**Hand-over note after the visit to the rehabilitation laboratory**

The laboratory studies paralysed people who try to walk by thought. It wants a self-contained walking exoskeleton for both legs, and will join its own brain-signal cap to it by radio. Its technicians will fit, adjust and service it. Two machines a year.

**Wearer**
- 50 to 80 kg, 1.80 m tall give or take 4 cm, shoe size 44. Leg length is changed between sessions with hand tools.
- The legs are limp, up to 13 kg each. The machine carries itself and the wearer, and stands with the safety lines slack.

**Walking**
- Slow walking on dry indoor floors, with turns. The knee bends 60° within a second.
- Hip: 85° forward, 15° back, 15° outward, 12° of turn each way. Knee: 90°. Foot: 12° up, 40° down, and 15° of side tilt each way with the sole level.
- Half a million strides over the research programme.
- The laboratory's touch feedback needs at least ten pressure points under each foot.

**Size and supply**
- 70 kg complete.
- Upright, it passes a doorway 900 mm wide and 2,000 mm high.
- 48 V battery on board, two hours at 300 W average, changed without tools.

**Safety**
- It hangs from the laboratory's four-line overhead hoist, whose shackles have 8 mm pins. Lifting points take four times their load.
- An attendant walks behind and needs a stop within reach. After a stop or a power failure the legs must hold their position, not fold.

**Our side**
We are a small precision machine shop that cuts parts from stock. We make no moulds, dies or castings for a product, and assembly is by hand.

# The design

## What one step asks

**1. Size for one leg.** I estimate 79 kg of machine, over the brief's 70, and size for that. With an 80 kg wearer, one foot carries 159 kg × 9.81 = 1.56 kN. Needs at the joints:
- Hip, leg held straight out: 13 kg × 9.81 × 0.4 m for the wearer, plus about 12 kg × 9.81 × 0.45 m of machine, is about 105 N m.
- Hip sideways: about 127 kg hangs some 120 mm inboard of the standing hip's axis, 150 N m.
- Ankle, weight on the ball of the foot: 1.56 kN × 0.16 m = 250 N m.

## Motors on the back, oil to the joints

**2. Drive through oil.** Motors at the joints are simplest. But knee and ankle motors alone (1.45 kg and 2 × 0.76 kg) would add about 15 N m at the hip, which has some 10 to spare. One pump with valves also loses: hip and knee swinging together draw about 47 cm³/s, and at 80 bar that takes 380 W whatever the load. So each joint cylinder or chain gets its own motor, screw and master cylinder in the backpack, piped to it in a closed line.

**3. One master, three motors.** Every master has a 32 mm bore and 58 mm stroke. The hungriest line, hip pitch, uses 44 mm. Each rod is half its bore, so both sides exchange equal volumes. With a 12 × 2 roller screw and 75% efficiency, the 250, 200 and 150 W motors push 6.4, 4.5 and 3.8 kN. Relief valves open at 140 bar (hip turn at 80); the slim barrel's 1.5 mm wall then bears 14 × 20 / (2 × 1.5) = 93 MPa.

## Axes that run through the wearer

**4. Hip roll and turn.** Roll sits on two tapered roller bearings behind the pelvis. A turning pin there would lie 180 mm behind the hip and shift the thigh 47 mm sideways at 15°. A curved rail of 148 mm radius puts the axis inside the body. Its rollers run on hardened O1 races, because they would dent aluminium.
- Roll: 2.55 kN × 77 mm = 195 N m upright, 130 at 20° out.
- Turn: 1.47 kN × 83 mm = 122 N m at its weakest end.

**5. Hip pitch as a chain.** One cylinder on one lever over 120° loses half its arm at both ends. Four hinges 75 mm apart turn only 30° each, and the arm stays between 42 and 31 mm. Crossed timing links keep the angles equal, so the chain is one axis; folding stays keep it from twisting. Four 24 mm pistons each push 3.6 kN: 144 N m upright, 115 at 90° forward.

**6. Knee.** Three hinges 50 mm apart follow the same idea, with 30 mm bores: 5.6 kN × 25 mm = 140 N m. The large motor moves the pistons 11 mm/s, and the full 100° takes about 15 mm, so 60° takes about 0.8 s. The pistons stop the joint at straight. Each piston works its crank through two links, 2.8 kN each on 31 mm² beside the bevelled eye, about 90 MPa before the notch effect; they are 42CrMo4.

**7. Ankle.** A roll pin outside the shoe, 92 mm from the ankle's centre, would lift the heel 31 mm at 20°. Instead the shank ends in a curved head, whose four cam followers run in grooves of 131 mm radius centred on the ankle. Two 20 mm cylinders work both axes, against each other for pitch and together for roll: 2 × 1.47 kN × 91 mm = 270 N m of pitch. Separate cylinders would each have to be twice as strong. The price is shared stroke (see the check).

## Strength beside the leg

**8. Sideways bending.** The knee chain stands 127 mm outside the foot's middle: 1.56 kN × 0.127 m = 198 N m each stride if the wearer's bones carry nothing. At the pin hole a knee tongue has 14 × 25.8² / 6 = 1,550 mm³, hence 127 MPa, and perhaps twice that at the hole's edge. So the chains' segments are 7075-T6, and the knee blocks' tongues have 3 mm root radii. The 12 mm pins turn in steel-backed PTFE bushes at about 92 MPa.

## Wearer, floor and hoist

**9. Fit.** Thigh and shank each have three settings 12 mm apart. Printed shells, foam and hook-and-loop straps hold the legs; belt and harness carry the trunk.

**10. Foot.** The backpack pulls the mass centre back, with a 50 kg wearer to about 110 mm behind the ankle. A sole plate that ended at 120 mm would leave 10 mm, and a small sway could tip the machine backward, so the 12 mm plate runs 160 mm behind the ankle. All weight on its rear edge then asks 1.56 kN × 0.16 m = 250 N m of the ankle, which has 270; that 8% rests on my estimate of the mass, and must be worked out again once the parts are weighed. The knee stands 150 mm ahead of that edge and would need 234 N m, but has 140: only both legs together, at 117 N m each, can stand on their heels' edges. The price is a heel that touches down earlier in each step. Two sensor boards lie in pockets 4.2 mm deep, out of reach of a flattened mat. Each has six sensing cells.

**11. Hanging and stopping.** Two 18 mm steel posts and two holes in the hip housings take the hoist. If the posts carry everything, four times the load gives 3.1 kN × 72 mm / 573 mm³ = 392 MPa. The stop button faces the attendant. Each of its two contacts drops one drive relay and sets one side's motor brakes; the shut-in oil then holds the joints.

**12. Hoses and cables.** The hip pitch, knee and ankle lines, two hoses each, drop through a clip under the drive bank and hang in a loop at the hip; those for knee and ankle run on down outside the leg. Short hoses join the blocks of each chain. A node on each thigh gathers the leg's sensor leads, so a single bus cable joins the leg to the backpack.

## Making two a year

- **Frames, links, blocks:** milled 7075 (the crank links 42CrMo4), with inside corners open to end mills. The hip housing comes from the solid, from all six sides.
- **Cylinders:** turned 7075 barrels and milled blocks, honed; hard-chromed steel rods.
- **Shafts and hinge pins:** turned 42CrMo4, ground.
- **Races and liners:** O1 hardened and ground; laser-cut spring steel, rolled.
- **Plates:** back and bank plates laser-cut; battery tray and button bracket folded from 5052.
- **Shells and power cover:** printed in PETG and flame-retardant ABS.
- **Soft parts:** cut flat.
- **Bought:** gear motors, roller screws, bearings, seals, hoses, valves, servo drives, computer with radio, battery, shoes.

## Assembly and service

1. Screw roll stop and spine post to the pelvis frame.
2. Fit each hip arm and rail, run the housing on over the rail's nose, then cap the rail.
3. Pin on the hip chain, knee chain, shank and foot, with their cylinders.
4. Bench-build the drive bank and bolt it on.
5. Fit cuffs, back plate, harness and belt.
6. Lay hoses and leads, bleed, proof-test to relief pressure.

To change leg length, take off the thigh cuff, then move two M8 screws in the thigh and two in the shank. The hinge bushes are wearing parts.

## Check against the brief

- **Two a year, no moulds, dies or castings:** met; it takes drill jigs and simple forms.
- **70 kg:** missed; estimated 79 kg, half of it in pelvis and backpack. I know no cheap way to shed 9 kg, so the laboratory must say, before metal is cut, whether 79 will do.
- **Height ±4 cm:** met; 24 mm of leg each way suits about 4.5 cm of stature.
- **Hand-tool adjustment; size 44 shoe:** met; hex keys move four M8 screws a leg, and the trainer on each sole is a 44.
- **Carrying an 80 kg wearer:** to be tested. On one leg, roll falls short of 150 N m beyond about 15° out, where the controller must keep weight off the leg, and the knee holds full weight only up to 90 mm off its line. This is a straight-kneed walk, not rising from a chair.
- **Standing with slack lines:** to be tested before release, with the lightest wearer. At 50 kg the mass centre is estimated 160 − 110 = 50 mm ahead of the heel's edge, which counts in full on both legs. On one leg, upright, the knee already bears 129 kg × 9.81 × 0.10 m = 127 N m of its 140, and a sway of some 10 mm further back could fold it. So either weight must move forward from the backpack, or the knee needs a stronger motor. Empty, the machine must hang.
- **Hip and knee angles:** met; 100° forward, 20° back, 20° out, 15° of turn, knee 100°. That is travel: lifting a straight 13 kg leg, with the 12 kg of machine on it, takes about 105 of the hip's 115 N m, too close on estimated masses, so weigh the leg and recalculate.
- **Foot angles:** met; 15° up, 45° down, 20° of tilt with the sole level. Tilt shrinks to 9° at 10° up, and 3° at both ends of pitch.
- **Knee 60° in a second:** to be tested; 0.8 s at the motor's rated speed leaves under 0.2 s for starting and stopping. The motor's acceleration with screw, oil and leg has yet to be calculated.
- **Half a million strides:** to be tested; I estimate near a million at the hinge eyes. Inspect them at each bush change.
- **Ten pressure points a foot:** met, twelve.
- **Doorway:** met; about 740 mm wide with the hose bunch at the right hip, 1,760 high with the motor cables. The tallest wearer's head stands at about 1,870.
- **Two hours at 300 W:** to be tested; nominal capacity gives 48 V × 14 Ah / 300 W = 2.2 h, which leaves only a tenth for ageing and reserve. Below 12.5 Ah the battery must be replaced.
- **Tool-free battery change:** met, two thumb screws.
- **Radio link to the cap:** provided; to be tested.
- **Hoist:** 8 mm pins fit the 10 and 22 mm holes; four times load to be proof-tested.
- **Attendant's stop:** met; it sits at the back, 1.09 m above the floor. The wearer has no button.
- **Holding without power:** to be tested, since it rests on tight seals.

design.py (build123d, millimetres) builds the pieces and their assembly, and ends with product, the parts list, where each made piece names the folder of its shop programs. Its other words: bodies: what moves as one, the first standing still; joins: how the copies of a body hold; joints: a tree, each at 0 in the pose drawn; loops: pins that close a linkage; couples: gears, screws, belts and cables; cables: drawn only; order: each copy with the way it comes from, and how far; show: about six seconds of the product at work; carries: the load of its use; yearly: how many are made in a year; spec: the ratings, loads, sizes and flows of such a product; drives: what moves each axis; tools: tool points with their payload; balances: it walks, flies, swims or balances. Part 1 of 6:

FILE: design.py
"""Walk Again hydraulic leg exoskeleton: six axes a leg, each worked by a motor-driven master cylinder in the backpack."""
import functools
import math
from collections import defaultdict, namedtuple
from contextlib import contextmanager

from build123d import *


# Leg sizes are those of the left leg standing upright. In an outline, (u, v) is a corner, (u, v, r) a rounded corner,
# and Lobe(u, v, r) a circle that the outline runs round (inside it, if r is negative).
Lobe = namedtuple("Lobe", "u v r")
X, Y, Z = Vector(1, 0, 0), Vector(0, 1, 0), Vector(0, 0, 1)


def polar(centre, radius, degrees):
    return centre[0] + radius * math.cos(math.radians(degrees)), centre[1] + radius * math.sin(math.radians(degrees))


def side(x):
    """Sketch plane (y, z), extruded toward +x."""
    return Plane.YZ.offset(x)


def front(y):
    """Sketch plane (x, z), extruded toward -y."""
    return Plane.XZ.offset(-y)


def level(z):
    return Plane.XY.offset(z)


def radial(centre, radius, degrees):
    """Sketch plane (tangent, z) on an upright cylinder, its normal outward."""
    out = X.rotate(Axis.Z, degrees)
    return Plane(Vector(*polar(centre, radius, degrees)), x_dir=Z.cross(out), z_dir=out)


def both_sides(half):
    """A symmetric outline from its half at positive u."""
    return half + [Lobe(-p.u, p.v, p.r) if isinstance(p, Lobe) else (-p[0], *p[1:]) for p in half[::-1] if p[0]]


# ---- Axes
ROLL_X, ROLL_Z = 80, 1060
YAW = (ROLL_X, 35)
FOOT_X, ANKLE_Z = 105, 120
ANKLE = (FOOT_X, ANKLE_Z)
ADDUCTION = 2

# ---- Threads and screws: ISO 261 pitches, ISO 273 clearance holes, heads as (diameter, height, key)
PITCH = {3: 0.5, 4: 0.7, 5: 0.8, 6: 1, 8: 1.25, 10: 1.5}
CLEAR = {3: 3.4, 4: 4.5, 5: 5.5, 6: 6.6, 8: 9}
HEADS = {"ISO4762": {3: (5.5, 3, 2.5), 4: (7, 4, 3), 5: (8.5, 5, 4), 6: (10, 6, 5), 8: (13, 8, 6), 10: (16, 10, 8)},
         "ISO7380": {3: (5.7, 1.65, 2), 4: (7.6, 2.2, 2.5), 5: (9.5, 2.75, 3), 6: (10.5, 3.3, 4)},
         "ISO10642": {4: (8.96, 2.48, 2.5), 5: (11.2, 3.1, 3), 6: (13.44, 3.72, 4)}}
FINE, LEAD_IN, PRESS = 1, 0.5, 0.03

# ---- Pivots: two ISO 355 tapered rollers back to back, on a shaft with a DIN 981 nut
# Standing on one leg puts 11 kN at most on hip bearings that bear 44
Pivot = namedtuple("Pivot", "prefix bearing shaft seat cone cup races shoulder groove nut pitch")
HIP_PIVOT = Pivot("hip ", "32006 X", 30, 55, 17, 13, (44, 50), 38, 58, (45, 7), 1.5)
LEG_PIVOT = Pivot("", "32004 X", 20, 42, 15, 12, (33, 38), 27, 44.5, (32, 6), 1)
CAGE_ROOM, SPACER_WALL, CIRCLIP_W, CIRCLIP_GROOVE_W, SEAL_DISC_T = 6, 2.5, 2, 2.15, 0.3


def hub_width(pivot):
    return 2 * pivot.cone + CAGE_ROOM


HUB, HUB_R, HIP_HUB, HIP_HUB_R, PLATE, GAP = hub_width(LEG_PIVOT), 28, hub_width(HIP_PIVOT), 35, 16, 1
BOSS_H, SHAFT_HEAD, SHAFT_END, SHAFT_CORE = GAP - SEAL_DISC_T, 4, 2, 13
CONE_FIT, LINK_FIT = 0.012, -0.03  # m5 under the cones, f7 in the link
LINK_SEAT = LINK_FIT - PRESS  # the ankle's shaft is pressed into the cross, and the timing pins into the hip links
MAGNET, MAGNET_CUP, GLUE_GAP = (6, 3), (14, 6), 0.1
CAP_H, CAP_ROOF, CAP_WALL, CAP_NOTCH, LEAD_D, LEAD_Z = 11, 2, 3.5, 8, 2.5, 5.5
ENCODER_D, PCB = 40, 1.6
CAP_SPIGOT, BOARD_LEDGE = (0.9, 1.5), (1.5, 0.5)  # width and height. Spigot and board pocket keep the sensor within 0.1 of the shaft's axis
SCALE_TAPE, READ_HEAD, READ_GAP = (5, 1.3), (8, 18), 0.5  # a magnetic scale on each curved guide, and its M8 read head

# ---- Layers of the leg: the inner face of each link
SHANK_X, FRAME_T = 181, 32
SHANK_MID = SHANK_X + PLATE
LEVER_X = 149.5
ANKLE_HUB_X = LEVER_X + CAP_H
CROSS_X, CROSS_T = ANKLE_HUB_X + HUB + GAP, 19
CARRIER_Y = 198
CARRIER_BACK = CARRIER_Y + PLATE
PELVIS_Y = CARRIER_BACK + GAP
PELVIS_BACK = PELVIS_Y + FRAME_T
SHAFTS = {"Roll shaft": (HIP_PIVOT, PLATE + GAP), "Pivot shaft": (LEG_PIVOT, CROSS_T + GAP)}

# ---- Cylinders. Every rod is half its bore, so master and joint cylinder exchange equal volumes on both sides
Size = namedtuple("Size", "bore rod stroke thread piston tube collar", defaults=(0, 0))
SLIM, MASTER = Size(20, 10, 100, 22, 16, 23, 33), Size(32, 16, 58, 34, 16, 37, 46)
ROLL_SIZE, YAW_SIZE = Size(24, 12, 38.5, 26, 16, 29, 38), SLIM._replace(stroke=63.5)  # their pistons stop the joint within a degree of both ends of its range
HIP_SIZE, KNEE_SIZE = Size(24, 12, 19.4, 26, 12), Size(30, 15, 15.2, 32, 12)  # bored into the black blocks of the link chains
EYE_R, EYE_W, EYE_SEAT, BALL_D, BALL_FACES, PIN_D = 14.5, 7, 22, 18, 12, 10  # ISO 12240-1 series G
BALL_W, BALL_SPACER = 16, (12, 15)  # over both conical spacers, which let the eye tilt 22 degrees
BARREL_BASE, BORE_FLOOR, BASE_COLLAR, TOP_COLLAR = 17, 24, 16, 32
MOUTH_THREAD, MOUTH_CORE, REAM_SHORT, REAM_STOCK = 11, 13, 0.6, 0.25
PISTON_LAND, PISTON_NECK, RING_SPACING, RUNNING = 9.4, 2, 4, 0.06  # the necks keep the ports open at the stroke's ends
GUIDE_W, GUIDE_T, GUIDE_SPLIT, RING_GAP = 2.5, 1.55, 1, 0.2  # ISO 10766 guide rings carry every piston and rod: the metal stays 0.1 off the honed bore
GLAND_IN, GLAND_FLANGE, GLAND_RIM, GLAND_THREAD, GLAND_NECK, RELIEF = 25, 5, 5, 9, 4.5, 2
GLAND_SEAL_Z, ROD_GUIDE_Z, ROD_SEAL_Z, WIPER_Z = -16.5, -11, -5, 2
CORD, GROOVE_W, GROOVE_DEPTH, SEAL_SET = 2, 2.65, 1.65, 0.35  # ISO 3601-2 grooves, for the glands' static O-rings and the wipers
# Pistons and rods slide on hard polyurethane slipper seals of the light series, each pressed on by an O-ring behind it, which stays clear of the gap
SLIPPER_W, SLIPPER_DEPTH, SLIPPER_T, SLIPPER_CORD = 2.2, 2.45, 0.95, 1.8  # the groove's width and depth, the ring's thickness, the O-ring's cord
ROD_THREAD, ROD_STUD, ROD_SPARE = 8, 12, 2
ROD_EYE_L, ROD_EYE_W, ROD_EYE_NECK = 36, 14, 17
ROLL_ROD_EXTRA, YAW_ROD_EXTRA = 67.5, 36.5
PORT, PORT_DEPTH, PORT_INSET, PORT_FLAT, PORT_SPOT, OIL_WAY, OIL_LINE = 8, 6.5, 0.5, 1.2, 12, 3, 0.5  # ISO 261 M8x1, sealed on the spot face
PORT_RELIEF = (0.5, 1.5)  # depth and ramps of the groove that lets the piston's seal pass the upper port untouched
FITTING_STUD, FITTING_FLANGE, FITTING_HEX, FITTING_L = 5, (11.5, 2), 8, 13
RELIEF_L, RELIEF_BARB = 20, (9, 16)  # barb: reach and height
HOSE_D, HOSE_BEND, HOSE_PITCH, DRAIN_D, RETURN_D = 6, 22, 7, 3, 4

# ---- Cylinder pins: ISO 7379 shoulder screws. The ground shoulder carries the ball and enters a reamed seat; the head clamps the ball
PIN_L, PIN_THREAD, PIN_HEAD = 20, (8, 13), (16, 7, 5)
PIN_SEAT, PIN_DEPTH, PIN_LUG = PIN_L - BALL_W + 0.5, 19, 18
FRONT_PIN, REAR_PIN, ANKLE_LEVER = (-62, 376), (62, 417), 92  # y, z
ROLL_PIN, ROLL_ANCHOR = (154, 1108), (140, 1345)  # x, z
ROLL_PIN_Y = CARRIER_Y + PIN_LUG
ARM_Y = ROLL_PIN_Y + BALL_W
YAW_PIN, YAW_ANCHOR = (198, 118), (190, 354)  # x, y
PIN_BOSS_D, BOSS_ROOM, YOKE_BOSS, SPRING_PIN = 20, 19, 5, (4, 24)

# ---- Pelvis and back
PILLARS = [(s * x, z) for x, z in ((32, ROLL_Z), (149, 1372)) for s in (1, -1)]
PILLAR_D, PILLAR_L = 17, 66
PELVIS_OUTLINE = both_sides([Lobe(ROLL_X, ROLL_Z, HIP_HUB_R), (22, ROLL_Z + HIP_HUB_R, 22), (22, 1350, 30), (116, 1350, 10), Lobe(*ROLL_ANCHOR, 14), Lobe(*PILLARS[2], 12)])
PELVIS_POCKETS = [(1145, 110), (1295, 84)]  # middle and length
PELVIS_POCKET_W, PELVIS_WEB, PELVIS_ARM_FROM = 30, 5, 60
# Each carrier's low arm meets the block under the pelvis half a degree past full adduction
LOW_HUB, LOW_HUB_D = (58, 992), (36, 20)
ROLL_STOP_OUTLINE, ROLL_STOP_FLANGE = both_sides([(31.5, 980, 3), (21.5, ROLL_Z - HIP_HUB_R)]), 9
ROLL_STOP_SCREWS = both_sides([(11, PELVIS_Y + 18)])
SPINE_Y, SPINE_T, SPINE_W, SPINE_FEET, SPINE_FOOT = 142, 12, 44, (ROLL_Z, 1228), 11
SPINE_SCREWS = [(s * 11, z) for z in SPINE_FEET for s in (1, -1)]
SPINE_OUTLINE = [(SPINE_Y, 1000), (SPINE_Y + SPINE_T, 1000, 4),
                 *[p for z in SPINE_FEET for p in ((SPINE_Y + SPINE_T, z - SPINE_FOOT, 10), (PELVIS_Y, z - SPINE_FOOT), (PELVIS_Y, z + SPINE_FOOT), (SPINE_Y + SPINE_T, z + SPINE_FOOT, 10))],
                 (SPINE_Y + SPINE_T, 1312, 4), (SPINE_Y, 1312)]
BACK_T = 5
BACK_OUTLINE = both_sides([(26, 1150, 4), (36, 1243, 55), (160, 1243, 40), (218, 1272, 6), (218, 1296, 6), (178, 1296, 6), (178, 1418, 6), (158, 1418, 6), (105, 1352, 90), (0, 1332, 150)])
BACK_WINDOW = [(34, 1262, 10), (150, 1266, 8), (150, 1372, 5), (110, 1326, 60), (34, 1304, 10)]
BACK_SCREWS = [(s * 14, z) for z in (1180, 1295) for s in (1, -1)]
BACK_HOLES = both_sides([(14, 1240), (84, 1254), (208, 1284), *[(168, z) for z in (1262, 1288, 1314, 1362, 1402)]])

# ---- Hip arm: carrier, curved rail, ring bracket, lifting post
RAIL_R, RAIL_W, RAIL_H, RAIL_Z, RAIL_BEVELS = 148, 52, 32, 1105, (10, 5)  # above and below
RAIL_FROM, RAIL_TURN, RAIL_TAIL = -34, 52, 70
RAIL_SCREWS, RAIL_DOWELS = ([(x, RAIL_Z) for x in row] for row in ((80, 108, 136), (94, 122)))
DOWEL, DOWEL_OUT = (8, 24), 10
Race = namedtuple("Race", "way width thickness bevel screw screw_length angles")  # the hardened strips that the rollers run on
RACES, RACE_SPAN = {"Upper": Race(1, RAIL_W, 11, RAIL_BEVELS[0], 6, 20, (-21, -7, 7, 21)), "Lower": Race(-1, 47, 2.8, 0, 4, 8, (-25, 0, 25))}, 68
RACE_MIDDLE = RAIL_FROM + RACE_SPAN / 2
NOSE_CAP, NOSE_CAP_HOLES = (31, 6), (11, 3)  # diameter and thickness; radius and diameter of its six holes
# The clamp block lies on the rail's root, and ties it to the carrier below the roll pivot
CLAMP_X, CLAMP_W, CLAMP_Y, CLAMP_WALL, CLAMP_ARM, CLAMP_FOOT = 90, 48, 146, 6, 11, 1014
CLAMP_H = RAIL_Z + RAIL_H / 2 + CLAMP_ARM - CLAMP_FOOT
CLAMP_SCREWS = [(0, CLAMP_FOOT + z) for z in (CLAMP_ARM / 2, CLAMP_H - CLAMP_ARM / 2)]
CLAMP_WINDOW, CLAMP_SLOTS = (32, 74, 6), (13, 34, 13)  # width, height and radius; x, length and width in the arms
YAW_SCALE_Z, YAW_SCALE_SPAN, YAW_HEAD_ANGLE = RAIL_Z - 1, 36, 7.5
RAIL_SCREW_SINK, CARRIER_WINDOW = 8.5, (128, 1056, 32)
BRACKET_Z, BRACKET_T = 1006, 14
BRACKET_SCREWS = [(x, BRACKET_Z + BRACKET_T / 2) for x in (152, 178)]
YAW_ARM = [(142, CARRIER_BACK), (188, CARRIER_BACK), (188, 236, 10), (174, 250, 10), (174, 318, 30), Lobe(*YAW_ANCHOR, 13), (152, 330, 30)]
RING_OUTLINE, RING_T = [(158, 225, 4), (236, 225, 30), (236, 325, 30), (158, 325, 4)], 14
RING_OPENING, RING_SCREWS = ((202, 275), 80, 50), [(166, 240), (166, 310)]  # the opening's middle, length and width
POST_Z, POST_X, POST_D, POST_L, POST_SEAT, POST_BOSS = 1142, 162, 18, 70, 32, 28  # four times a post's share of 150 kg bends it with 370 MPa
POST_Y, POST_TOP = CARRIER_BACK - POST_BOSS / 2, POST_Z + POST_BOSS / 2
CARRIER_OUTLINE = [Lobe(ROLL_X, ROLL_Z, 28), (54, 1020, 20), Lobe(*LOW_HUB, LOW_HUB_D[0] / 2), (86, 1012, 12), (128, 1012, 12), (140, 1003, 10), (188, 1003, 4), (188, 1022, 4), (156, 1022, 10),
                   Lobe(*ROLL_PIN, 12), (POST_X, POST_TOP - POST_BOSS), (POST_X, POST_TOP, 4), (118, POST_TOP, 8), (104, 1134, 12), (64, 1134, 4), (64, 1090, 20)]
LIFT_LUG, LIFT_LUG_T, SHACKLE_HOLE = [Lobe(0, 0, 11), Lobe(22, 0, 10)], 4, 10

# ---- Hip housing: a carriage on the rail, with a leg that guards the link chain
HOUSING_Y, HOUSING_Z, HOUSING_TOP, HOUSING_IN, HOUSING_OUT = (-41, 100), 1048, 1127, 182, 294
HOUSING_LEG, HOUSING_FOOT, HOUSING_BEVEL, GUSSET_T, SILL = 249, 936, 18, 10, (8, 1087)  # the sill closes the channel in front: thickness and top
CHANNEL_R, CHANNEL_FLOOR, WALL_R, WALL_BEVEL, WALL_X = (120, 176), 1058, (99, 197), 7, 172
# Below the rail two pins carry two crowned track rollers each; above it three cam followers on each wall lean at 45 degrees on its bevels.
# Standing on one leg puts 6.3 kN on a roller that bears 14.6, and 3 kN on a follower that bears 7.9
STATIONS, ROLLER_D, ROLLER_W, ROLLER_PIN, ROLLER_WASHER, ROLLER_SPACER = (-15, 0, 15), 30, 15, (10, 90), (10.5, 18, 1.6), (10.2, 16, 22.4)
RAIL_PLAY = 0.1  # set by grinding the races to suit
FOLLOWER, FOLLOWER_SHANK, FOLLOWER_COLLAR = (19, 11, 8, 20), 10, 0.6  # KRV19: roller diameter and width, stud diameter and length
ROLLER_Z, SEAT_BEVEL = RAIL_Z - (RAIL_H + ROLLER_D + RAIL_PLAY) / 2, 14
SEAT = polar(polar(((RAIL_W - RAIL_BEVELS[0]) / 2, RAIL_Z + (RAIL_H - RAIL_BEVELS[0]) / 2), (FOLLOWER[0] + RAIL_PLAY) / 2, 45), FOLLOWER[1] / 2 + FOLLOWER_COLLAR, -45)  # off the rail's middle, and z
SEAT_RIM = SEAT[0] + HOUSING_TOP - SEAT[1]
LEDGE_Z, SLOPE = 1098, ((HOUSING_OUT, 1062), (278, 1098))
NOTCHES, NOTCH_W, NOTCH_X, NOTCH_Z = (-6, 35, 76), 28, 269, 1080
LUG_R, HOUSING_HOLE, HOUSING_CLIP, HOUSING_SLOT = 13, (-4, 1034, 12), (15, 1053), ((261, 1088), 13, 9, 3.2)
REAR_SLOT = 14, 11, 5.2  # wider than the one in front, for a cutter that reaches past the yaw lug
RIB_HOLES = [(a + b) / 2 for a, b in zip(NOTCHES, NOTCHES[1:])]
FLANK_HOLES, BEVEL_HOLES, BEVEL_HOLE = [(-11, 1008), (-11, 954)], range(962, 1047, 42), (13, 13)
HOUSING_PLAN = [(HOUSING_IN, HOUSING_Y[0]), (HOUSING_OUT, HOUSING_Y[0]), (HOUSING_OUT, HOUSING_Y[1]), (YAW_PIN[0] + LUG_R, HOUSING_Y[1], 10), Lobe(*YAW_PIN, LUG_R), (HOUSING_IN, HOUSING_Y[1]),
                (WALL_X, YAW[1] + 40), (WALL_X, YAW[1] - 40)]
HOUSING_SIDE = [(HOUSING_Y[0], HOUSING_FOOT), (0, HOUSING_FOOT), (0, HOUSING_Z, 36), (135, HOUSING_Z), (135, 1100), (HOUSING_Y[1], 1100), (HOUSING_Y[1], HOUSING_TOP, 12),
                (-34, HOUSING_TOP, 10), (HOUSING_Y[0], 1066)]
HOUSING_FRONT = [(HOUSING_LEG, HOUSING_FOOT), (HOUSING_OUT, HOUSING_FOOT), (HOUSING_OUT, HOUSING_Z), (HOUSING_IN, HOUSING_Z), (HOUSING_IN, 1034, 4), (208, 1020, 30), (226, 984, 40), (232, 952, 30)]
FRONT_HOLES, FRONT_DIMPLES = [(225, 1027, 22), (235, 999, 13), (240, 972, 8)], [(259, 1024), (259, 956)]  # the front hoist line is shackled into the largest
HOUSING_POCKET = ((-17, 992), 92, 20, 22)  # in the leg's inner face: middle, length, width and depth
PAD_D, PAD_T, PAD_STEM = 14, 1.8, (10, 5)

# ---- Link chains. Hip and knee bend along a row of hinges, each worked by a short cylinder in a black block; the cylinders of a chain share one pair of lines.
# way: the sense in which it bends, about x. pin: diameter, bore and length. Standing on one leg bends a chain sideways with 200 N m: 130 MPa in a tongue, 90 on a bush
Chain = namedtuple("Chain", "name x y top pitch stages span way pin cheek eye timing size")
HIP = Chain("Hip", 220, 35, 1000, 75, 4, (-20, 100), -1, (15, 8, 44), 8, 14, 24, HIP_SIZE)
KNEE = Chain("Knee", 232, 10, 585, 50, 3, (0, 100), 1, (12, 6, 63), 6, 13, 17, KNEE_SIZE)
FORK_GAP, TONGUE_W, BUSH_WALL, BUSH_FLANGE, BUSH_BORE = 28, 25.8, 1, 8, 0.03  # ISO 3547 wrapped bushes: pressed in, their bore is 0.03 over its size
HINGE_SEAT = -0.07  # hinge and timing pins are f7 throughout, as the bushes ask, and are pressed into seats reamed under size
LINK_PIN, LINK_R, LINK_T, LAYER_GAP, LINK_PIN_HEAD = 8, 7.5, 5.5, 0.5, (12, 1.5)
END_CAP_L, END_CAP_SEAT, END_CAP_FLANGE, END_CAP_CORD, ROD_WALL, BLOCK_STUD = 7.4, 3, (4, 1.5), 1.5, 9, 11  # flange: diameter over the thread's, and height
SEAL_RAMPS, RAMP_SLOPE = (1, 1.5), 1 / 3  # ISO 3601-2 lead-ins of 18 degrees: their lengths at the cap's seat and at the bore
BANJO_THREAD, BANJO_STUD, BANJO_D, BANJO_PITCH, BANJO_REACH, BANJO_WAY, BLOCK_PORT, SENSOR_L = 6, 4.5, 11, 7.5, 14, 2.5, 1.3, 13
ANGLE_SENSOR, ANGLE_SENSOR_SCREWS, MAGNET_HOLDER = (18, 9, 3), (14, 21), (10, 4, 8)  # diameter, height and flange; head, its height, and shank


def hinge_z(chain, k):
    return chain.top - k * chain.pitch


def timing_pins(chain):
    """(y, z) about the upper and about the lower hinge: at mid-range the link is tangent to both pins' circles."""
    lean, middle = math.degrees(math.asin(2 * chain.timing / chain.pitch)), chain.way * sum(chain.span) / 2 / chain.stages
    return polar((0, 0), chain.timing, middle - lean), polar((0, 0), chain.timing, 180 - lean - middle)


def moved(at, u=0, v=0):
    return at[0] + u, at[1] + v


def timing_length(chain):
    upper, lower = timing_pins(chain)
    return math.dist(upper, moved(lower, v=-chain.pitch))


def block_length(size):
    return END_CAP_L + size.piston + size.stroke + ROD_WALL


# ---- Hip chain. A link's origin lies midway between its hinges, a block's on its lower pin
HIP_W, WAIST_H, WAIST_BACK, HIP_LEVER = FORK_GAP + 2 * HIP.cheek, 16, 20, 40
HIP_LEVELS = [hinge_z(HIP, k - 0.5) for k in range(HIP.stages + 1)]
HIP_ARM_W, HIP_EAR_GAP, ROD_HEAD, ARM_PIN, ROD_BUSH_L = 30, 30.4, 16, (LINK_PIN, 40), 12
HIP_BLOCK_X, HIP_BLOCK_Z, HIP_CLOSED = (HIP_W - HIP_ARM_W) / 2, 14, 71.3  # closed: from pin to pin
HIP_BLOCK_W, HIP_BLOCK_BACK, HIP_WING, HIP_WING_Z, WING_WALL = 32, 22, 42, (22, 50), 3.5  # the leads run down through the wings
HIP_ROD_L = HIP_CLOSED - HIP_BLOCK_Z - END_CAP_L - HIP_SIZE.piston
HEAD_SCREWS, HEAD_DOWELS, HIP_SENSOR_WAY = [(x, y) for x in (-14, 14) for y in (-8, 14)], both_sides([(14, 3)]), 75
SHELF_T, SHELF_Y, SHELF_WINDOW = 8, (-8, 29), (36, 12, 18, 24, 6)  # window: middle, length, width, radius
STAY_AT, STAY_RISE, STAY_T, STAY_W, STAY_TONGUE, STAY_FORK, STAY_PLAY = (59, 16), 19, 8, 24, 7, 16, 0.3
STAY_L = math.hypot(STAY_RISE, HIP.pitch / 2)
STAY_BALL, STAY_RACE, STAY_EYE_R, STAY_SLOT = (10, 5.5, 12), (13, 4), 8.5, 8  # ball: diameter, collars and width

# ---- Thigh. The link slides in the bracket's groove, and is screwed to it in three steps of 12: with the shank's, that fits wearers of 1.75 to 1.85 m
STEM_X, STEM_Y, STEM_TOP, NECK_TOP, NECK_Y = 215, (-24, 34), 705, 623, (-9, 29)
STEM_FOOT = KNEE.top + KNEE.eye + 1
SETTING, SETTING_Y, KEY_W, KEY_H = 12, 12, 20, 3
THIGH_SCREWS, SHANK_SCREWS = ([(SETTING_Y, z) for z in pair] for pair in ((658, 694), (374, 398)))
LEDGE, BODY_Y, BODY_FOOT = (717, 727), (-11, 40), 636
STEM_PEAK, STEM_ROOM = STEM_TOP + 3, (0.5, 6)  # at the shortest setting the link's top enters a recess under the ledge: its room above and behind
BRACKET_LEDGE = [(198, -22, 4), (250, -22, 6), (287, 14, 6), (287, 86, 4), (198, 86, 4)]
BRACKET_BODY = [(STEM_X, BODY_FOOT), (240, BODY_FOOT, 3), (262, LEDGE[0], 10), (280, LEDGE[0]), (280, LEDGE[1]), (STEM_X, LEDGE[1])]
BOSS_X, BOSS_Y, BOSS_FOOT, BOSS_R = 283, (-7, 25), 658, 14
BRACKET_SCALLOP, BRACKET_HOLE = [(STEM_X, BODY_FOOT), (229, BODY_FOOT), (229, 678, 50), (STEM_X, 712)], (238, 702, 10)
KNEE_LINES, KNEE_LINE_AT = (259, 274), (11, 674)  # x of the two drillings through the boss; y and z of their corner
THIGH_LEAF_SCREWS = [(-17, 612), (-17, 634)]

# ---- Knee chain. A block's origin lies on its upper hinge, and its cylinder drives the crank of the segment above
KNEE_W, KNEE_BLOCK_H, KNEE_AXIS, KNEE_WALL, KNEE_FLOOR, KNEE_EAR_R = FORK_GAP + 2 * KNEE.cheek, 38, -25.5, -32.5, -35.8, 12
KNEE_FRONT = KNEE_WALL - block_length(KNEE_SIZE)
CRANK_PIN, CRANK_R, CRANK_W, CRANK_LINK, CRANK_DOWEL = polar((0, 0), 26, KNEE.span[1] / KNEE.stages / 2 - 90), 8, 15, (16.5, 16, 1), (LINK_PIN, 26)  # link: centres, width and bevel
ROD_PIN = (CRANK_PIN[0] - math.sqrt(CRANK_LINK[0] ** 2 - (CRANK_PIN[1] - KNEE_AXIS) ** 2), KNEE_AXIS)
EAR_ROOM, EAR_ROOM_ARC = 1.2, (127, 42)  # the hollow that the next block's ear swings in: its gap, and the ends of its arc
ROOT_R = 3  # at the root of a block's tongue and in the shank slide's step, which every stride bends sideways
KNEE_ROD_L, KNEE_PAD, KNEE_PORT_ROW, KNEE_SENSOR_WAY = 32.6, 5, 12.5, -95
LEAF_T, TIMING_DOWEL = 8, (LINK_PIN, 14)
LEAF_X = (SHANK_MID - LEAF_T / 2, SHANK_MID + LINK_T + 2 * LAYER_GAP + LEAF_T / 2)  # the middles of the inner and the outer row of leaves
KNEE_NOSE, NOSE_Y, NOSE_SLOT = (26, 24), -38, 12  # diameter and length; its pin, from the middle hinge
FOOT_BLOCK_SCREWS = [(-20, -44), (4, -44)]

# ---- Shank: a slide under the knee, screwed into the channel of the link
SLIDE_W, SLIDE_T, SLIDE_Z, SHANK_TOP, CHANNEL_FOOT = 32, 20, (352, 430), 412, 338
YOKE_X, CHANNEL_Y = SHANK_MID + SLIDE_T, (SETTING_Y - SLIDE_W / 2, SETTING_Y + SLIDE_W / 2)
HEAD_W, HEAD_TOP, HEAD_CHIN, SHANK_RIB, BLADE_W = 60, 204, (181, 187), 14, 38  # the link ends in a curved head, which runs between the horns
SHANK_BLADE = [(-24, SHANK_TOP), (-24, 330, 80), (-BLADE_W / 2, 260, 100), (-BLADE_W / 2, HEAD_TOP), (BLADE_W / 2, HEAD_TOP), (BLADE_W / 2, 300, 40), (38, 340, 20), (38, SHANK_TOP)]
SHANK_YOKE = [(-24, SHANK_TOP), (-70, SHANK_TOP, 10), Lobe(*FRONT_PIN, 12), (-24, 396, 6), (-24, 335, 20), (-SHANK_RIB / 2, 300, 30), (-SHANK_RIB / 2, HEAD_TOP), (SHANK_RIB / 2, HEAD_TOP),
              (SHANK_RIB / 2, 310, 30), (38, 344, 20), (38, 392, 10), Lobe(*REAR_PIN, 12), (40, SHANK_TOP, 6)]

# ---- Ankle and foot: the shank's head rolls in the horns' curved grooves, whose centre lies in the wearer's ankle. The horns stand on the cross, and the foot pitches on its shaft
TRACK_R, TRACK_DEPTH, FOLLOWER_ANGLES, ANKLE_ROLL = 131, 10.5, (24, 9), 20  # on one leg each follower takes 2.8 kN
FOLLOWERS, PAD_ANGLE = [polar(ANKLE, TRACK_R, angle) for angle in FOLLOWER_ANGLES], sum(FOLLOWER_ANGLES) / 2
LINER_T, LINER_W, TRACK_W = 2, 10, FOLLOWER[0] + 0.1  # spring steel on both walls of a groove
LINERS = {"Inner": TRACK_R - TRACK_W / 2 - LINER_T, "Outer": TRACK_R + TRACK_W / 2}  # inside radius
# Both ends of a groove are closed, and stop the followers half a degree past the range; the liners run on 1.5 degrees further
ROLL_STOP, LINER_END, TRACK_CORNER = ANKLE_ROLL + 0.5, ANKLE_ROLL + 2, 5.2
TRACK_ENDS = [angle + s * (ROLL_STOP + math.degrees(math.asin(FOLLOWER[0] / 2 / TRACK_R))) for angle, s in zip(FOLLOWER_ANGLES, (1, -1))]
HORN_Y, HORN_T, HORN_R, HORN_X, HORN_FOOT = HEAD_W / 2 + 1.5, 14, 150, 195, 78
PAD_BOSS = HORN_Y + TRACK_DEPTH - PAD_T - 0.1  # the pads between the followers run on the grooves' floors
HORN_EDGE = [(HORN_X, HORN_FOOT, 4), (300, HORN_FOOT), (300, 270), (208, 270), (178, 205, 16), (HORN_X, 180, 40)]
HORN_SCREWS, HORN_DOWELS = ([(CROSS_X + CROSS_T / 2, z) for z in pair] for pair in ((142, ANKLE_Z), (131, 92)))
HORN_DOWEL, HORN_SINK, HORN_DOWEL_OUT = (6, 20), 8, 8
CROSS_TOP, CROSS_FLOOR, CROSS_WALL, CROSS_WALL_TOP = 149, 84, 6, 210
CROSS_NOTCH = both_sides([(0, 104, 5.5), (20.5, 186, 40), (20.5, CROSS_WALL_TOP + 1)])
ROLL_HEAD_Y, ROLL_SCALE = -24, (PAD_ANGLE - 21, 42)  # the scale's first angle and span
TREAD_T, MAT_T, SOLE_T = 3, 2, 12  # all weight on the toe bends the plate 3 mm, at 110 MPa
SOLE_Z = TREAD_T + MAT_T
SOLE_TOP = SOLE_Z + SOLE_T
LEVER_BOSS_D, LEVER_OUT, LEVER_FOOT = 18, 173, 50
LEVER_SCREWS = [(163, y) for y in (-40, -14, 14, 40)]
LEVER_COLUMN = both_sides([(LEVER_FOOT, SOLE_TOP), (LEVER_FOOT - 2, 40, 12), (HUB_R + 2, 58, 30), Lobe(0, ANKLE_Z, HUB_R)])
LEVER_OUTLINE = both_sides([(LEVER_FOOT, SOLE_TOP), (58, 44, 30), Lobe(ANKLE_LEVER, ANKLE_Z, 13), (0, 44, 40)])  # a fork, open beside the ankle bone and the leg at any roll
HEEL_END = 160  # 50 behind the mass centre of machine and lightest wearer
TOE_Y, TOE_R, TOE_T, TOE_W, TOE_H, TOE_HOLES = -168, 62, 8, 88, 74, both_sides([(12, 46)])  # the toe cap reaches down over the plate's nose
TOE_SCREWS, TOE_SCREW_Z = (-25, 25), -SOLE_T / 2
SOLE_INNER = [(FOOT_X - 42, HEEL_END, 24), (FOOT_X - 46, -30, 100), (FOOT_X - 56, -100, 60), (FOOT_X - 56, -150, 30), Lobe(FOOT_X, TOE_Y, TOE_R - TOE_T), (FOOT_X + 56, -150, 30)]
TREAD_OUTLINE = SOLE_INNER + [(FOOT_X + 56, -100, 60), (FOOT_X + 46, -30, 100), (FOOT_X + 42, HEEL_END, 24)]
SOLE_OUTLINE = SOLE_INNER + [(FOOT_X + 56, -92, 60), (LEVER_OUT, -56, 20), (LEVER_OUT, 56, 12), (FOOT_X + 44, 80, 30), (FOOT_X + 42, HEEL_END, 24)]
SHOE_ROWS = [(78, 18, 72), (65, 32, 82), (36, 39, 87), (-2, 41, 92), (-40, 43, 94), (-79, 47, 80), (-123, 52, 62), (-157, 51, 54), (-190, 43, 48), (-212, 27, 40)]  # y, half width, height
SHOE_WALL, SHOE_FULLNESS, SHOE_MOUTH, SHOE_SCREWS = 2.5, 2.6, (14, 33, 53), (-10, 36)
SHOE_SOLE, SHOE_SEAT, SHOE_THROAT = 10, 4, (-77, 88, 14)  # throat: middle, length, width
EYELET_X, EYELETS = 15, range(-50, -115, -16)
TOE_STRAP_W, TOE_STRAP_WAY, TOE_STRAP_Z, TOE_STRAP_R = 12, 39, SOLE_TOP + 30, 4
CUP_Y, CUP_R, CUP_T, CUP_W, CUP_H, CUP_WINDOW = 38, 54, 8, 80, 85, (48, 44, 38)  # the heel binding; window: middle, height and width
CUP_SCREWS = [polar((FOOT_X, CUP_Y), CUP_R - CUP_T / 2, 90 + a) for a in (-25, 25)]
INSTEP_Y, INSTEP_HALF, INSTEP_R, INSTEP_Z, INSTEP_SCREWS, INSTEP_SCREW_Z = -136, 56, 44, (TREAD_T, 82), (-6, 6), SOLE_TOP - 4.5
CELL, SKIN_Y, SKIN_T, SKIN_WAY, SKIN_EXIT = 25, (28, -160), 1, 6, -27
# The boards lie in pockets of the plate, deeper than board and plug (3.9) or board, sensor and reflector (3.7): a mat pressed flat still loads none of them
SKIN_POCKET, SKIN_ROOM, SKIN_BAY = 4.2, 1.5, (12, 46)  # depth; room round the board; width and reach of the bay for its plug
REFLECTOR = (42, 57, 1)  # a white ring on the tread: the foam mat lets it rise from 2.5 under the sensors to about 1.5, and never nearer than 0.5

# ---- Cuffs, belt and harness
Cuff = namedtuple("Cuff", "face y upper_r lower_r heights straps tabs band_z arch grip")
THIGH_CUFF = Cuff(SHANK_MID, -5, 84, 74, (588, 632, 668, 762), (735, 610), (-112, -114), 691, 52, 11)
CALF_CUFF = Cuff(SHANK_X, 0, 65, 55, (282, 326, 360, 447), (427, 304), (-144, -148), 384, 0, 25)
CUFFS = {"thigh": THIGH_CUFF, "calf": CALF_CUFF}
SHELL_T, SHELL_WRAP, SHELL_SCREWS, SHELL_SINK, LINING_T, ARCH_LINING = 4, 210, (46, 134), 0.4, 5, 52
SHELL_EDGE = 90 - SHELL_WRAP / 2
BAND_T, BAND_W, BAND_TAB, BAND_WRAP, BAND_SCREWS = 5, 42, 22, 150, ((-12, 9), (-12, -9))
BAND_SLOTS, BAND_SLOT = (8, 52, 96), (32, 5, 12)  # angles where they start; their angle, width and spacing
WEB_T, WEB_W, NARROW_W, FOLD_R, SEAM = 2, 38, 25, 2, 0.2
STRAP_ROOT, LOOP_END, STRAP_CLIMB_R = 30, -36, 20  # degrees of strap on the shell; where the loop half ends under the hook half
RIVET_D, RIVET_HOLE, RIVET_HEAD, RIVET_ANGLES, RIVET_PAIR = 4, 4.1, (7, 2.4), (-3, 183), [(0, 10), (0, -10)]
TAB_T, TAB_W, TAB_L, TAB_TIP, TAB_RIM = 1, 36, 84, 24, 3.5
BELT_Z, BELT_H, BELT_T, BELT_OPENING = 985, 150, 5, 0.2
BELT_ARCS = [(110, 90), (85, 68), (260, 22)]  # inside radius and angle, from the back round to the opening
BELT_STRAPS = [(1096, -1, 20), (1042, 7, 16)]  # height, angle of the tab, and angle of the rivets to either side
KEEPER_W, KEEPER_FOOT, KEEPER_RIVET = 13, 11, 28
RIVETS = {"Strap rivet": SHELL_T + WEB_T, "Keeper rivet": BELT_T + WEB_T, "Belt rivet": BELT_T}
CHEST = (-112, 1311)  # y, z of the harness's crossing
SHOULDER_LEAN, SHOULDER_X, CHEST_DROOP = 17, 16, 24
SHOULDER_RISE, SHOULDER_ARCS, SHOULDER_PAD = 92, [(115, 40), (70, 50)], (52, 4)
CHEST_RUN, CHEST_ARCS, CHEST_SCREW, SHOULDER_SCREW, HEM = 92, (92, 36), 132, 14, 12
ANCHOR_BAR, ANCHOR_SEAM = (14, NARROW_W, 5), 30  # each strap ends in a loop, sewn shut round a steel bar
BUCKLE, BUCKLE_AT, BUCKLE_GAP, WASHER, STRAP_WASHER = (46, 32, 9), 67, 10, (5.3, 15, 1.2), (4.3, 9, 0.8)
TONGUE_END, STRAP_START = BUCKLE_AT - BUCKLE_GAP, BUCKLE_AT + BUCKLE_GAP
CHEST_DEPTH = SPINE_Y - BACK_T - WEB_T - CHEST[0]
HARNESS_SCREWS = [polar((SHOULDER_X, CHEST[1]), SHOULDER_SCREW, 90 - SHOULDER_LEAN), polar((0, CHEST[1]), CHEST_SCREW, -CHEST_DROOP)]
BELT_SCREWS = [(0, BELT_Z + BELT_H / 2 + s * 45) for s in (1, -1)]
BELT_PLATE = (SPINE_W, 118, 4)
# Foam keeps all metal off the wearer's back: 100 N in the belt press the lumbar pad with 6 kPa
LUMBAR_T, LUMBAR_H, LUMBAR_WRAP = 10, 144, 45
BACK_PAD_T = BELT_PLATE[2] + LUMBAR_T
BACK_PADS = {"Back pad": both_sides([(24, 1153, 6), (34, 1245, 55), (100, 1245, 6), (100, 1262, 6), (32, 1260, 12), (32, 1304, 6)]),
             "Shoulder blade pad": [(44, 1310, 6), (108, 1329, 6), (108, 1354, 6), (48, 1339, 6)]}


def advance(arcs):
    """How far a row of left turns leads along and across its first heading."""
    along = across = turned_by = 0
    for radius, angle in arcs:
        a, b = math.radians(turned_by), math.radians(turned_by + angle)
        along, across, turned_by = along + radius * (math.sin(b) - math.sin(a)), across + radius * (math.cos(a) - math.cos(b)), turned_by + angle
    return along, across


def jog(aside):
    """Two folds that take a band so far to its left, and how far they lead on."""
    reach = 2 * FOLD_R + WEB_T
    angle = math.copysign(math.degrees(math.acos(1 - abs(aside) / reach)), aside)
    return [(FOLD_R, angle), (FOLD_R, -angle)], reach * abs(math.sin(math.radians(angle)))


def round_the_leg(radius, angle, path, thickness, width, holes=()):
    return Web(polar((0, 0), radius, angle), angle + 90, path, thickness, width, holes)


def leg_webbing(name, r, tab, lining_w, lining_wrap):
    """A leg strap's halves, each riveted to an edge of the shell: the hook half climbs on to the loop half, and holds on 100 mm of it or more."""
    climb = math.acos((r - STRAP_CLIMB_R) / (r + WEB_T - STRAP_CLIMB_R))
    outer, inner = ([(radial((0, 0), r + WEB_T / 2, angle), RIVET_PAIR, RIVET_HOLE)] for angle in RIVET_ANGLES)
    hook = [(r + WEB_T, SHELL_EDGE - math.degrees(climb) - tab), (STRAP_CLIMB_R, math.degrees(climb)), (r - STRAP_CLIMB_R) * math.tan(climb), (r, STRAP_ROOT)]
    root, skin = -180 - SHELL_EDGE - STRAP_ROOT, r - SHELL_T - LINING_T
    return {f"{name} strap": round_the_leg(r + WEB_T, tab, hook, WEB_T, WEB_W, outer),
            f"{name} loop strap": round_the_leg(r, root, [(r, LOOP_END - root)], WEB_T, WEB_W, inner),
            f"{name} lining": round_the_leg(skin, SHELL_EDGE, [(skin, lining_wrap)], LINING_T, lining_w)}


def in_the_belt(depth, thickness):
    """Foam round the belt's back, its inner face so far inside the belt."""
    radius = BELT_ARCS[0][0] - depth
    arc, start = (radius, LUMBAR_WRAP), polar((BELT_BACK, BELT_DEPTH - BELT_ARCS[0][0]), radius, 90 - LUMBAR_WRAP)
    return Web(start, 180 - LUMBAR_WRAP, [arc, 2 * BELT_BACK, arc], thickness, LUMBAR_H)

BELT_BACK, BELT_DEPTH = -advance(BELT_ARCS)[0], advance(BELT_ARCS)[1]
BELT_FRONT = SPINE_Y - BELT_T - BELT_DEPTH
BELT_OUTSIDE = [(r + BELT_T, a) for r, a in BELT_ARCS]
SHOULDER_TOP = CHEST_DEPTH - 2 * advance(SHOULDER_ARCS)[1]
PAD_ARCS = [(r + WEB_T, a) for r, a in SHOULDER_ARCS]
LEG_STRAPS = {name: sizes for limb, c in CUFFS.items() for name, sizes in (
    (f"Upper {limb}", (c.upper_r, c.tabs[0], c.heights[3] - c.heights[2], SHELL_WRAP)),
    (f"Lower {limb}", (c.lower_r, c.tabs[1], c.heights[1] - c.heights[0], ARCH_LINING if c.arch else SHELL_WRAP)))}
TAB_RADII = {**{name: sizes[0] + 2 * WEB_T for name, sizes in LEG_STRAPS.items()}, "Belt": BELT_OUTSIDE[2][0] + WEB_T}
BELT_RIVETS = [(radial((0, BELT_ARCS[2][0]), BELT_ARCS[2][0] + BELT_T / 2, s * angle - 90), [(0, z + v * KEEPER_RIVET - BELT_Z - BELT_H / 2) for v in (1, -1)], RIVET_HOLE)
               for z, _, angle in BELT_STRAPS for s in (1, -1)]
(KEEPER_OUT, KEEPER_STEP), (KEEPER_IN, _), (ANCHOR_DOWN, ANCHOR_STEP) = jog(-WEB_T - SEAM), jog(WEB_T + SEAM), jog(ANCHOR_BAR[2] - SEAM)
ANCHOR_LOOP = [(ANCHOR_BAR[2] / 2, 180), ANCHOR_BAR[0], *ANCHOR_DOWN]
CHEST_BACK = CHEST_RUN + CHEST_ARCS[0] - CHEST_ARCS[1] - CHEST_SCREW
INSTEP_SIDE = [INSTEP_Z[1] - INSTEP_Z[0] - INSTEP_R, (INSTEP_R, 90)]
TOE_RISE, (TOE_JOG, TOE_STEP) = INSTEP_Z[1] + WEB_T - TOE_STRAP_Z + HEM / 2 - TOE_STRAP_R, jog(WEB_T)
TOE_STRAPS = {"Lower toe strap": [TOE_RISE, (TOE_STRAP_R, 90), TOE_R - TOE_STRAP_R + 26, (120, 8)],
              "Upper toe strap": [TOE_RISE + WEB_T, (TOE_STRAP_R, 90), TOE_R - TOE_STRAP_R + HEM, *TOE_JOG, 26 - HEM - TOE_STEP, (120, 8)]}
Web = namedtuple("Web", "start heading path thickness width holes", defaults=[()])
WEBBING = {
    **{piece_name: web for name, sizes in LEG_STRAPS.items() for piece_name, web in leg_webbing(name, *sizes).items()},
    "Belt": Web(polar((0, BELT_ARCS[2][0]), BELT_ARCS[2][0], BELT_OPENING - 90), BELT_OPENING,
                [(BELT_ARCS[2][0], BELT_ARCS[2][1] - BELT_OPENING), *BELT_ARCS[1::-1], 2 * BELT_BACK, *BELT_ARCS[:2], (BELT_ARCS[2][0], BELT_ARCS[2][1] - BELT_OPENING)],
                BELT_T, BELT_H, [(front(BELT_DEPTH), [(x, z - BELT_Z - BELT_H / 2) for x, z in BELT_SCREWS], 6), *BELT_RIVETS]),
    "Belt lining": in_the_belt(BELT_PLATE[2], BELT_PLATE[2]),
    "Lumbar pad": in_the_belt(BACK_PAD_T, LUMBAR_T),
    "Belt keeper": Web((-WEB_W / 2 - KEEPER_STEP - KEEPER_FOOT, 0), 0, [KEEPER_FOOT, *KEEPER_OUT, WEB_W, *KEEPER_IN, KEEPER_FOOT],
                       WEB_T, KEEPER_W, [(front(-WEB_T / 2), both_sides([(KEEPER_RIVET, 0)]), RIVET_HOLE)]),
    "Belt strap": Web((-BELT_BACK - BELT_OUTSIDE[0][0], BELT_DEPTH - BELT_ARCS[0][0]), -90, [BELT_OUTSIDE[1], (BELT_OUTSIDE[2][0], 2 * BELT_ARCS[2][1]), BELT_OUTSIDE[1]], WEB_T, WEB_W),
    "Shoulder tongue": Web((-HEM, 0), 0, [HEM + TONGUE_END], WEB_T, NARROW_W),
    "Shoulder strap": Web((STRAP_START, 0), 0, [SHOULDER_RISE - STRAP_START, *SHOULDER_ARCS, SHOULDER_TOP, *SHOULDER_ARCS[::-1], SHOULDER_RISE - SHOULDER_SCREW + ANCHOR_BAR[0] / 2, *ANCHOR_LOOP, ANCHOR_SEAM],
                          WEB_T, NARROW_W, [(front(CHEST_DEPTH), [(SHOULDER_SCREW, 0)], CLEAR[5])]),
    "Shoulder pad": Web((SHOULDER_RISE, -WEB_T), 0, [*PAD_ARCS, SHOULDER_TOP, *PAD_ARCS[::-1]], SHOULDER_PAD[1], SHOULDER_PAD[0]),
    "Chest tongue": Web((HEM / 2, -WEB_T), 0, [TONGUE_END - HEM / 2], WEB_T, NARROW_W),
    "Chest strap": Web((STRAP_START, -WEB_T), 0, [CHEST_RUN - STRAP_START, (CHEST_ARCS[0], 90), CHEST_DEPTH + WEB_T - sum(CHEST_ARCS), (CHEST_ARCS[1], 90), CHEST_BACK + ANCHOR_BAR[0] / 2,
                                                  *ANCHOR_LOOP, CHEST_BACK - ANCHOR_BAR[0] / 2 - ANCHOR_STEP, (CHEST_ARCS[1] - SEAM - WEB_T, -math.degrees(ANCHOR_SEAM / CHEST_ARCS[1]))],
                       WEB_T, NARROW_W, [(front(CHEST_DEPTH), [(CHEST_SCREW, 0)], CLEAR[5])]),
    "Chest patch": Web((-30, -2 * WEB_T), 0, [60], WEB_T, WEB_W),
    **{name: Web((TOE_R, TOE_STRAP_Z - HEM / 2), 90, path, WEB_T, TOE_STRAP_W, [(side(TOE_R), [(TOE_STRAP_Z, 0)], CLEAR[4])]) for name, path in TOE_STRAPS.items()},
    "Instep strap": Web((INSTEP_HALF, INSTEP_Z[0]), 90, [*INSTEP_SIDE, 2 * (INSTEP_HALF - INSTEP_R), *INSTEP_SIDE[::-1]],
                        WEB_T, NARROW_W, [(side(s * INSTEP_HALF), [(INSTEP_SCREW_Z, v) for v in INSTEP_SCREWS], CLEAR[4]) for s in (1, -1)]),
}

# ---- Drive units
# A unit: its frame's width and depth, x of its two screws, (x, y) of the motor's four; gearhead and motor as (diameter, length); the motor's watts and N m, its gear ratio and grams
Unit = namedtuple("Unit", "name width depth screw corner gearhead motor watts torque ratio grams")
LARGE_UNIT = Unit("Large", 72, 52, 29, (30, 21), (52, 45), (56, 105), 250, 0.45, 6, 1450)
MEDIUM_UNIT = Unit("Medium", 56, 44, 17, (23, 17), (44, 45), (48, 88), 200, 0.32, 6, 1000)
SMALL_UNIT = Unit("Small", 44, 44, 17, (17, 17), (37, 42), (40, 86), 150, 0.2, 8, 760)
UNITS = (LARGE_UNIT, MEDIUM_UNIT, SMALL_UNIT)
UNIT_H, UNIT_WALL, WINDOW_Z, WINDOW_R, UNIT_SCREW_Z = 154, 6, (16, 126), 5.5, (8, 131.5)
SIDE_WINDOW, MASTER_FLAT = (96, 10), SMALL_UNIT.depth / 2 - 0.2  # window: length, and the bar left on each side. The flat on a master barrel's collars clears the bank plate
THRUST, THRUST_RACE, THRUST_SEAT, SPINDLE_NUT = (10, 34, 20), 21, 17, (18, 8)  # screw support bearing ZKLN1034, lock nut ZM10
THRUST_Z = UNIT_H - THRUST_SEAT
THRUST_TOP, MOUNT_Z = THRUST_Z + THRUST[2], UNIT_H + 0.4  # the mount centres on the bearing's outer ring, and clamps it even where it is 0.25 narrow
UNIT_BORE, MOUNT_T, NOSE = 25, 16, (24, 1.5, 14)
CLOCKING_SHIM = (25, 35, 0.5)  # DIN 988, picked so that the ports face outward
CROSSHEAD_H, CROSSHEAD_WEB, CROSSHEAD_Z, NUT_THREAD, NUT_NOSE, ROLLER_NUT = 22, 10, 22, 18, 10, (24, 28)
SPINDLE_D, SPINDLE_LEAD, SPINDLE_END, DRIVE_END = 12, 2, 36, (8, 3, 26)  # drive end: diameter, flat, length
RAM_COLLAR, RAM_BORE, CENTRE = (21, 5), (12.5, 92), (2.5, 2.2)
MOTOR_FLANGE, SLEEVE, MOTOR_PLUG = 5, (16, 22), (12, 10)
MOTOR_Z = MOUNT_Z + MOUNT_T
COLUMNS = [(40, 1360), (105, 1305), (192, 1305)]  # x and height of the frame's foot on the finished machine
UNIT_LINES = [{"knee": LARGE_UNIT, "hip pitch": LARGE_UNIT}, {"front ankle": SMALL_UNIT, "rear ankle": SMALL_UNIT}, {"hip roll": MEDIUM_UNIT, "hip yaw": SMALL_UNIT}]  # before and behind the plate

# ---- Bank plate, battery and electronics
BANK_Y, BANK_T = PELVIS_BACK + PILLAR_L, 6
BANK_BACK = BANK_Y + BANK_T
BANK_OUTLINE = both_sides([(122, 936, 8), (122, 1200, 30), (222, 1298, 10), (222, 1452, 8), (84, 1452, 8), (78, 1502, 8)])
BANK_WINDOWS = [[(12, 1195, 8), (92, 1195, 10), (180, 1296, 6), (66, 1296, 8), (66, 1350, 8), (12, 1350, 8)], [(22, 1384, 8), (68, 1384, 8), (46, 1474, 8), (22, 1474, 8)],
                [(92, 1328, 8), (130, 1328, 8), (130, 1420, 8), (92, 1420, 8)], [(170, 1334, 8), (206, 1334, 8), (206, 1426, 8), (170, 1426, 8)],
                [(24, 1100, 8), (100, 1100, 8), (100, 1158, 8), (24, 1158, 8)]]
CABLE_WAY, GROMMET = (66, 1066), (18, 25, 28, 2)  # grommet: bore, hole, flange, lip
BATTERY, BATTERY_Z, BATTERY_SOCKET = (240, 116, 80), 966, (400, 982)  # it lies on an open shelf, and slides out backward once two thumb screws are undone
TRAY_T, TRAY_R, TRAY_FLANGE, THUMB_SCREW = 3, 4, 23, (5, 10, 20, 11.5)  # DIN 464: thread, length, head, height
TRAY_BACK = BANK_BACK + TRAY_T + TRAY_R + BATTERY[1]
TRAY_START = (BANK_BACK, BATTERY_Z - TRAY_T - TRAY_R - TRAY_FLANGE)
TRAY_PATH = [TRAY_FLANGE, (TRAY_R, -90), BATTERY[1]]
TRAY_SCREWS, BATTERY_SCREWS = [(x, 946) for x in (-100, 0, 100)], both_sides([(80, TRAY_BACK - 24)])
TRAY_WINDOW = ((0, TRAY_BACK - BATTERY[1] / 2), 130, 76, 12)
STOP_Z, STOP_HOLE, STOP_W, STOP_REACH, STOP_FOOT = 1088, 22.5, 40, 66, 1026  # IEC 60947-5-1 panel hole; the button stands inside the battery's outline
STOP_START, STOP_PATH = (BANK_BACK, STOP_FOOT), [TRAY_FLANGE, (TRAY_R, -90), STOP_REACH, (TRAY_R, 90), 48]
STOP_Y, STOP_SCREWS = BANK_BACK + 2 * (TRAY_T + TRAY_R) + STOP_REACH, both_sides([(11, STOP_FOOT + 8)])
# A case's sockets, each as two coordinates on its face and a diameter; offset is that of the two screws
Case = namedtuple("Case", "width height depth offset lid foot top flanks", defaults=[()] * 4)
BOX_EAR, SOCKET_L, MOTOR_CABLE = (10, 3), 6, 8
SERVO, SERVO_AT = Case(112, 72, 38, 48, lid=tuple((u, 22, 14) for u in range(-45, 46, 18)), foot=((0, 24, 12), (14, 24, 8), (-14, 24, 8))), (62, 1129)
COMPUTER, COMPUTER_AT = Case(150, 72, 34, 40, foot=((0, 14, 8), (70, 24, 8), (-70, 24, 8)), flanks=((-28, 24, 6), (-16, 13, 8))), (0, 1129)
RESERVOIR, RESERVOIR_AT = Case(88, 44, 40, 6), (0, 1212)
NODE = Case(32, 44, 18, 0, lid=tuple((u, v, 6) for v in (15, 5, -5, -15) for u in (-10, 0, 10)))
NODE_AT, BUNCH = (231, 676), (428, 205, 870)  # x and z on the bracket's back
POWER_BOARD, POWER_AT, POWER_HOLES, STANDOFF = (160, 84), (0, 995), [(a * 75, v) for a in (1, -1) for v in (-37, 37)], 8
POWER_COVER, COVER_WALL = Case(168, 92, 43, 20), 2
Plug = namedtuple("Plug", "u v out width height")  # on the board's edge, behind a notch of the cover
POWER_PLUGS = {"battery": Plug(50, -42, -Y, 17, 9), "left drives": Plug(58, 42, Y, 17, 9), "right drives": Plug(-58, 42, Y, 17, 9), "computer": Plug(0, 42, Y, 21.5, 7),
               "stop": Plug(-80, 8, -X, 14, 7), "left brakes": Plug(80, -8, X, 9, 7), "right brakes": Plug(-80, -8, -X, 9, 7)}
FUSE_PEG, SKIN_PLUG = (47, -11), 35
FUSE_WELL, FUSE_FLOOR, FUSE_WINDOW = ((53, -20), 36, 72), 14.6, (8, 22)  # the cover dips round the fuse, which is pulled from under the pelvis with the cover on
CLIP_BORES, CLIP_ARM, CLIP_W, CLIP_WALL, CLIP_T = {"hip": 25, "thigh": 20, "shank": 15, "battery": 7, "lead": 3}, 20, 12, 2, 1.6  # DIN 3016-1
HIP_CLIP = (111, BANK_Y - CLIP_WALL - CLIP_BORES["hip"] / 2, 965)
THIGH_CLIP = (284, BRACKET_LEDGE[-1][1] + CLIP_WALL + CLIP_BORES["thigh"] / 2, sum(LEDGE) / 2)
SHANK_CLIP = (YOKE_X + CLIP_WALL + CLIP_BORES["shank"] / 2, 38, 424)

# ---- Finishes
ANODISED, PALE, GREY, DARK, BLACK = (f"{colour} anodised aluminium" for colour in ("#7a7058", "#968b74", "#6c6a68", "#38332f", "#19191b"))
BRIGHT, BLACKENED, CLOTH, GREEN = "aluminium", "blackened steel", "#141416 fabric", "green plastic"


# ======== Features that the pieces share

Bore = namedtuple("Bore", "kind at way d depth through extra")
HOLES, _open = {}, []


def piece(make):
    """Builds a piece once, and keeps its hole table for the shop."""
    @functools.cache
    @functools.wraps(make)
    def made(*sizes):
        _open.append([])
        part = make(*sizes)
        HOLES[id(part)] = HOLES.get(id(part), []) + _open.pop()
        return part
    return made


def other_hand(part):
    flip = lambda v: Vector(-v.X, v.Y, v.Z)
    _open[-1] += [h._replace(at=flip(h.at), way=flip(h.way)) for h in HOLES[id(part)]]
    with BuildPart() as mirrored:
        mirror(part, Plane.YZ)
    return mirrored.part


def profile(plane, outline):
    """The sketch of an outline of corners and lobes."""
    if sum(a[0] * b[1] - a[1] * b[0] for a, b in zip(outline, outline[1:] + outline[:1])) < 0:
        outline = outline[::-1]
    right = lambda v: Vector(v.Y, -v.X)
    runs = []
    for a, b in zip(outline, outline[1:] + outline[:1]):
        (p, r), (q, s) = ((Vector(c[0], c[1]), c.r if isinstance(c, Lobe) else 0) for c in (a, b))
        way = (q - p).normalized().rotate(Axis.Z, math.degrees(math.asin((r - s) / (q - p).length)))
        runs.append((p + right(way) * r, q + right(way) * s, way))
    turns = []
    for corner, (_, start, before), (end, _, after) in zip(outline, runs[-1:] + runs, runs):
        if isinstance(corner, Lobe):
            turns.append((start, Vector(corner.u, corner.v) + right((end - start).normalized()) * corner.r, end))
        elif len(corner) == 3:
            half = math.radians(before.get_angle(after)) / 2
            back, inward = corner[2] * math.tan(half), corner[2] * (1 / math.cos(half) - 1)
            turns.append((start - before * back, start + (after - before).normalized() * inward, start + after * back))
        else:
            turns.append((start,))
    with BuildSketch(plane) as sketch:
        with BuildLine():
            for turn, following in zip(turns, turns[1:] + turns[:1]):
                if len(turn) == 3:
                    ThreePointArc(*turn)
                Line(turn[-1], following[0])
        make_face()
    return sketch.sketch


def discs(plane, centres, d):
    with BuildSketch(plane) as sketch:
        with Locations(*centres):
            Circle(d / 2)
    return sketch.sketch


def oblong(plane, centre, width, height, radius=0):
    with BuildSketch(plane) as sketch:
        with Locations(centre):
            RectangleRounded(width, height, radius) if radius else Rectangle(width, height)
    return sketch.sketch


def slots(plane, centres, length, width):
    with BuildSketch(plane) as sketch:
        with Locations(*centres):
            SlotOverall(length, width, rotation=90)
    return sketch.sketch


def hexagon(plane, across_flats):
    with BuildSketch(plane) as sketch:
        RegularPolygon(across_flats / 2, 6, major_radius=False)
    return sketch.sketch


def turned(steps):
    """Revolves an outline of (diameter, z) about Z."""
    revolve(profile(Plane.XZ, [(d / 2, z) for d, z in steps]), Axis.Z)


def tube(bore, outside, start, end):
    turned([(bore, start), (outside, start), (outside, end), (bore, end)])


def strip(plane, start, heading, path, thickness):
    """The edge of a bent strip. path: lengths and (inside radius, angle), left turns positive; the strip lies to the right of it."""
    at, way = Vector(*start), X.rotate(Axis.Z, heading)
    across = lambda p, w: p + Vector(w.Y, -w.X) * thickness
    with BuildSketch(plane) as sketch:
        with BuildLine():
            Line(at, across(at, way))
            for step in path:
                if isinstance(step, tuple):
                    radius, angle = step
                    centre = at + Vector(-way.Y, way.X) * (radius if angle > 0 else -radius - thickness)
                    spots = [(centre + (at - centre).rotate(Axis.Z, a), way.rotate(Axis.Z, a)) for a in (0, angle / 2, angle)]
                    ThreePointArc(*[p for p, _ in spots])
                    ThreePointArc(*[across(*s) for s in spots])
                    at, way = spots[-1]
                else:
                    Line(at, at + way * step)
                    Line(across(at, way), across(at + way * step, way))
                    at += way * step
            Line(at, across(at, way))
        make_face()
    return sketch.sketch


def cut_holes(kind, plane, centres, d, depth, through, steps, extra=None):
    """Holes into a plane: along its normal if depth is positive, against it if negative. steps: (diameter, depth) down the hole."""
    way = plane.z_dir * math.copysign(1, depth)
    wall = [(0, 0, 0), *[(w / 2, 0, z) for w, z in steps], *([(0, 0, steps[-1][1])] if steps[-1][0] else [])]
    cutter = Solid.revolve(Face(Wire.make_polygon(wall)), 360, Axis.Z)
    mouths = [plane.from_local_coords(tuple(c)) for c in centres]
    add([cutter.moved(Plane(m, z_dir=way).location) for m in mouths], mode=Mode.SUBTRACT)
    _open[-1] += [Bore(kind, m, way, d, abs(depth), through, extra) for m in mouths]


def drilled(plane, centres, d, depth, through=True):
    deep = abs(depth)
    cut_holes("drill", plane, centres, d, depth, through, [(d, 0), (d, deep)] + ([] if through else [(0, deep + 0.3 * d)]))
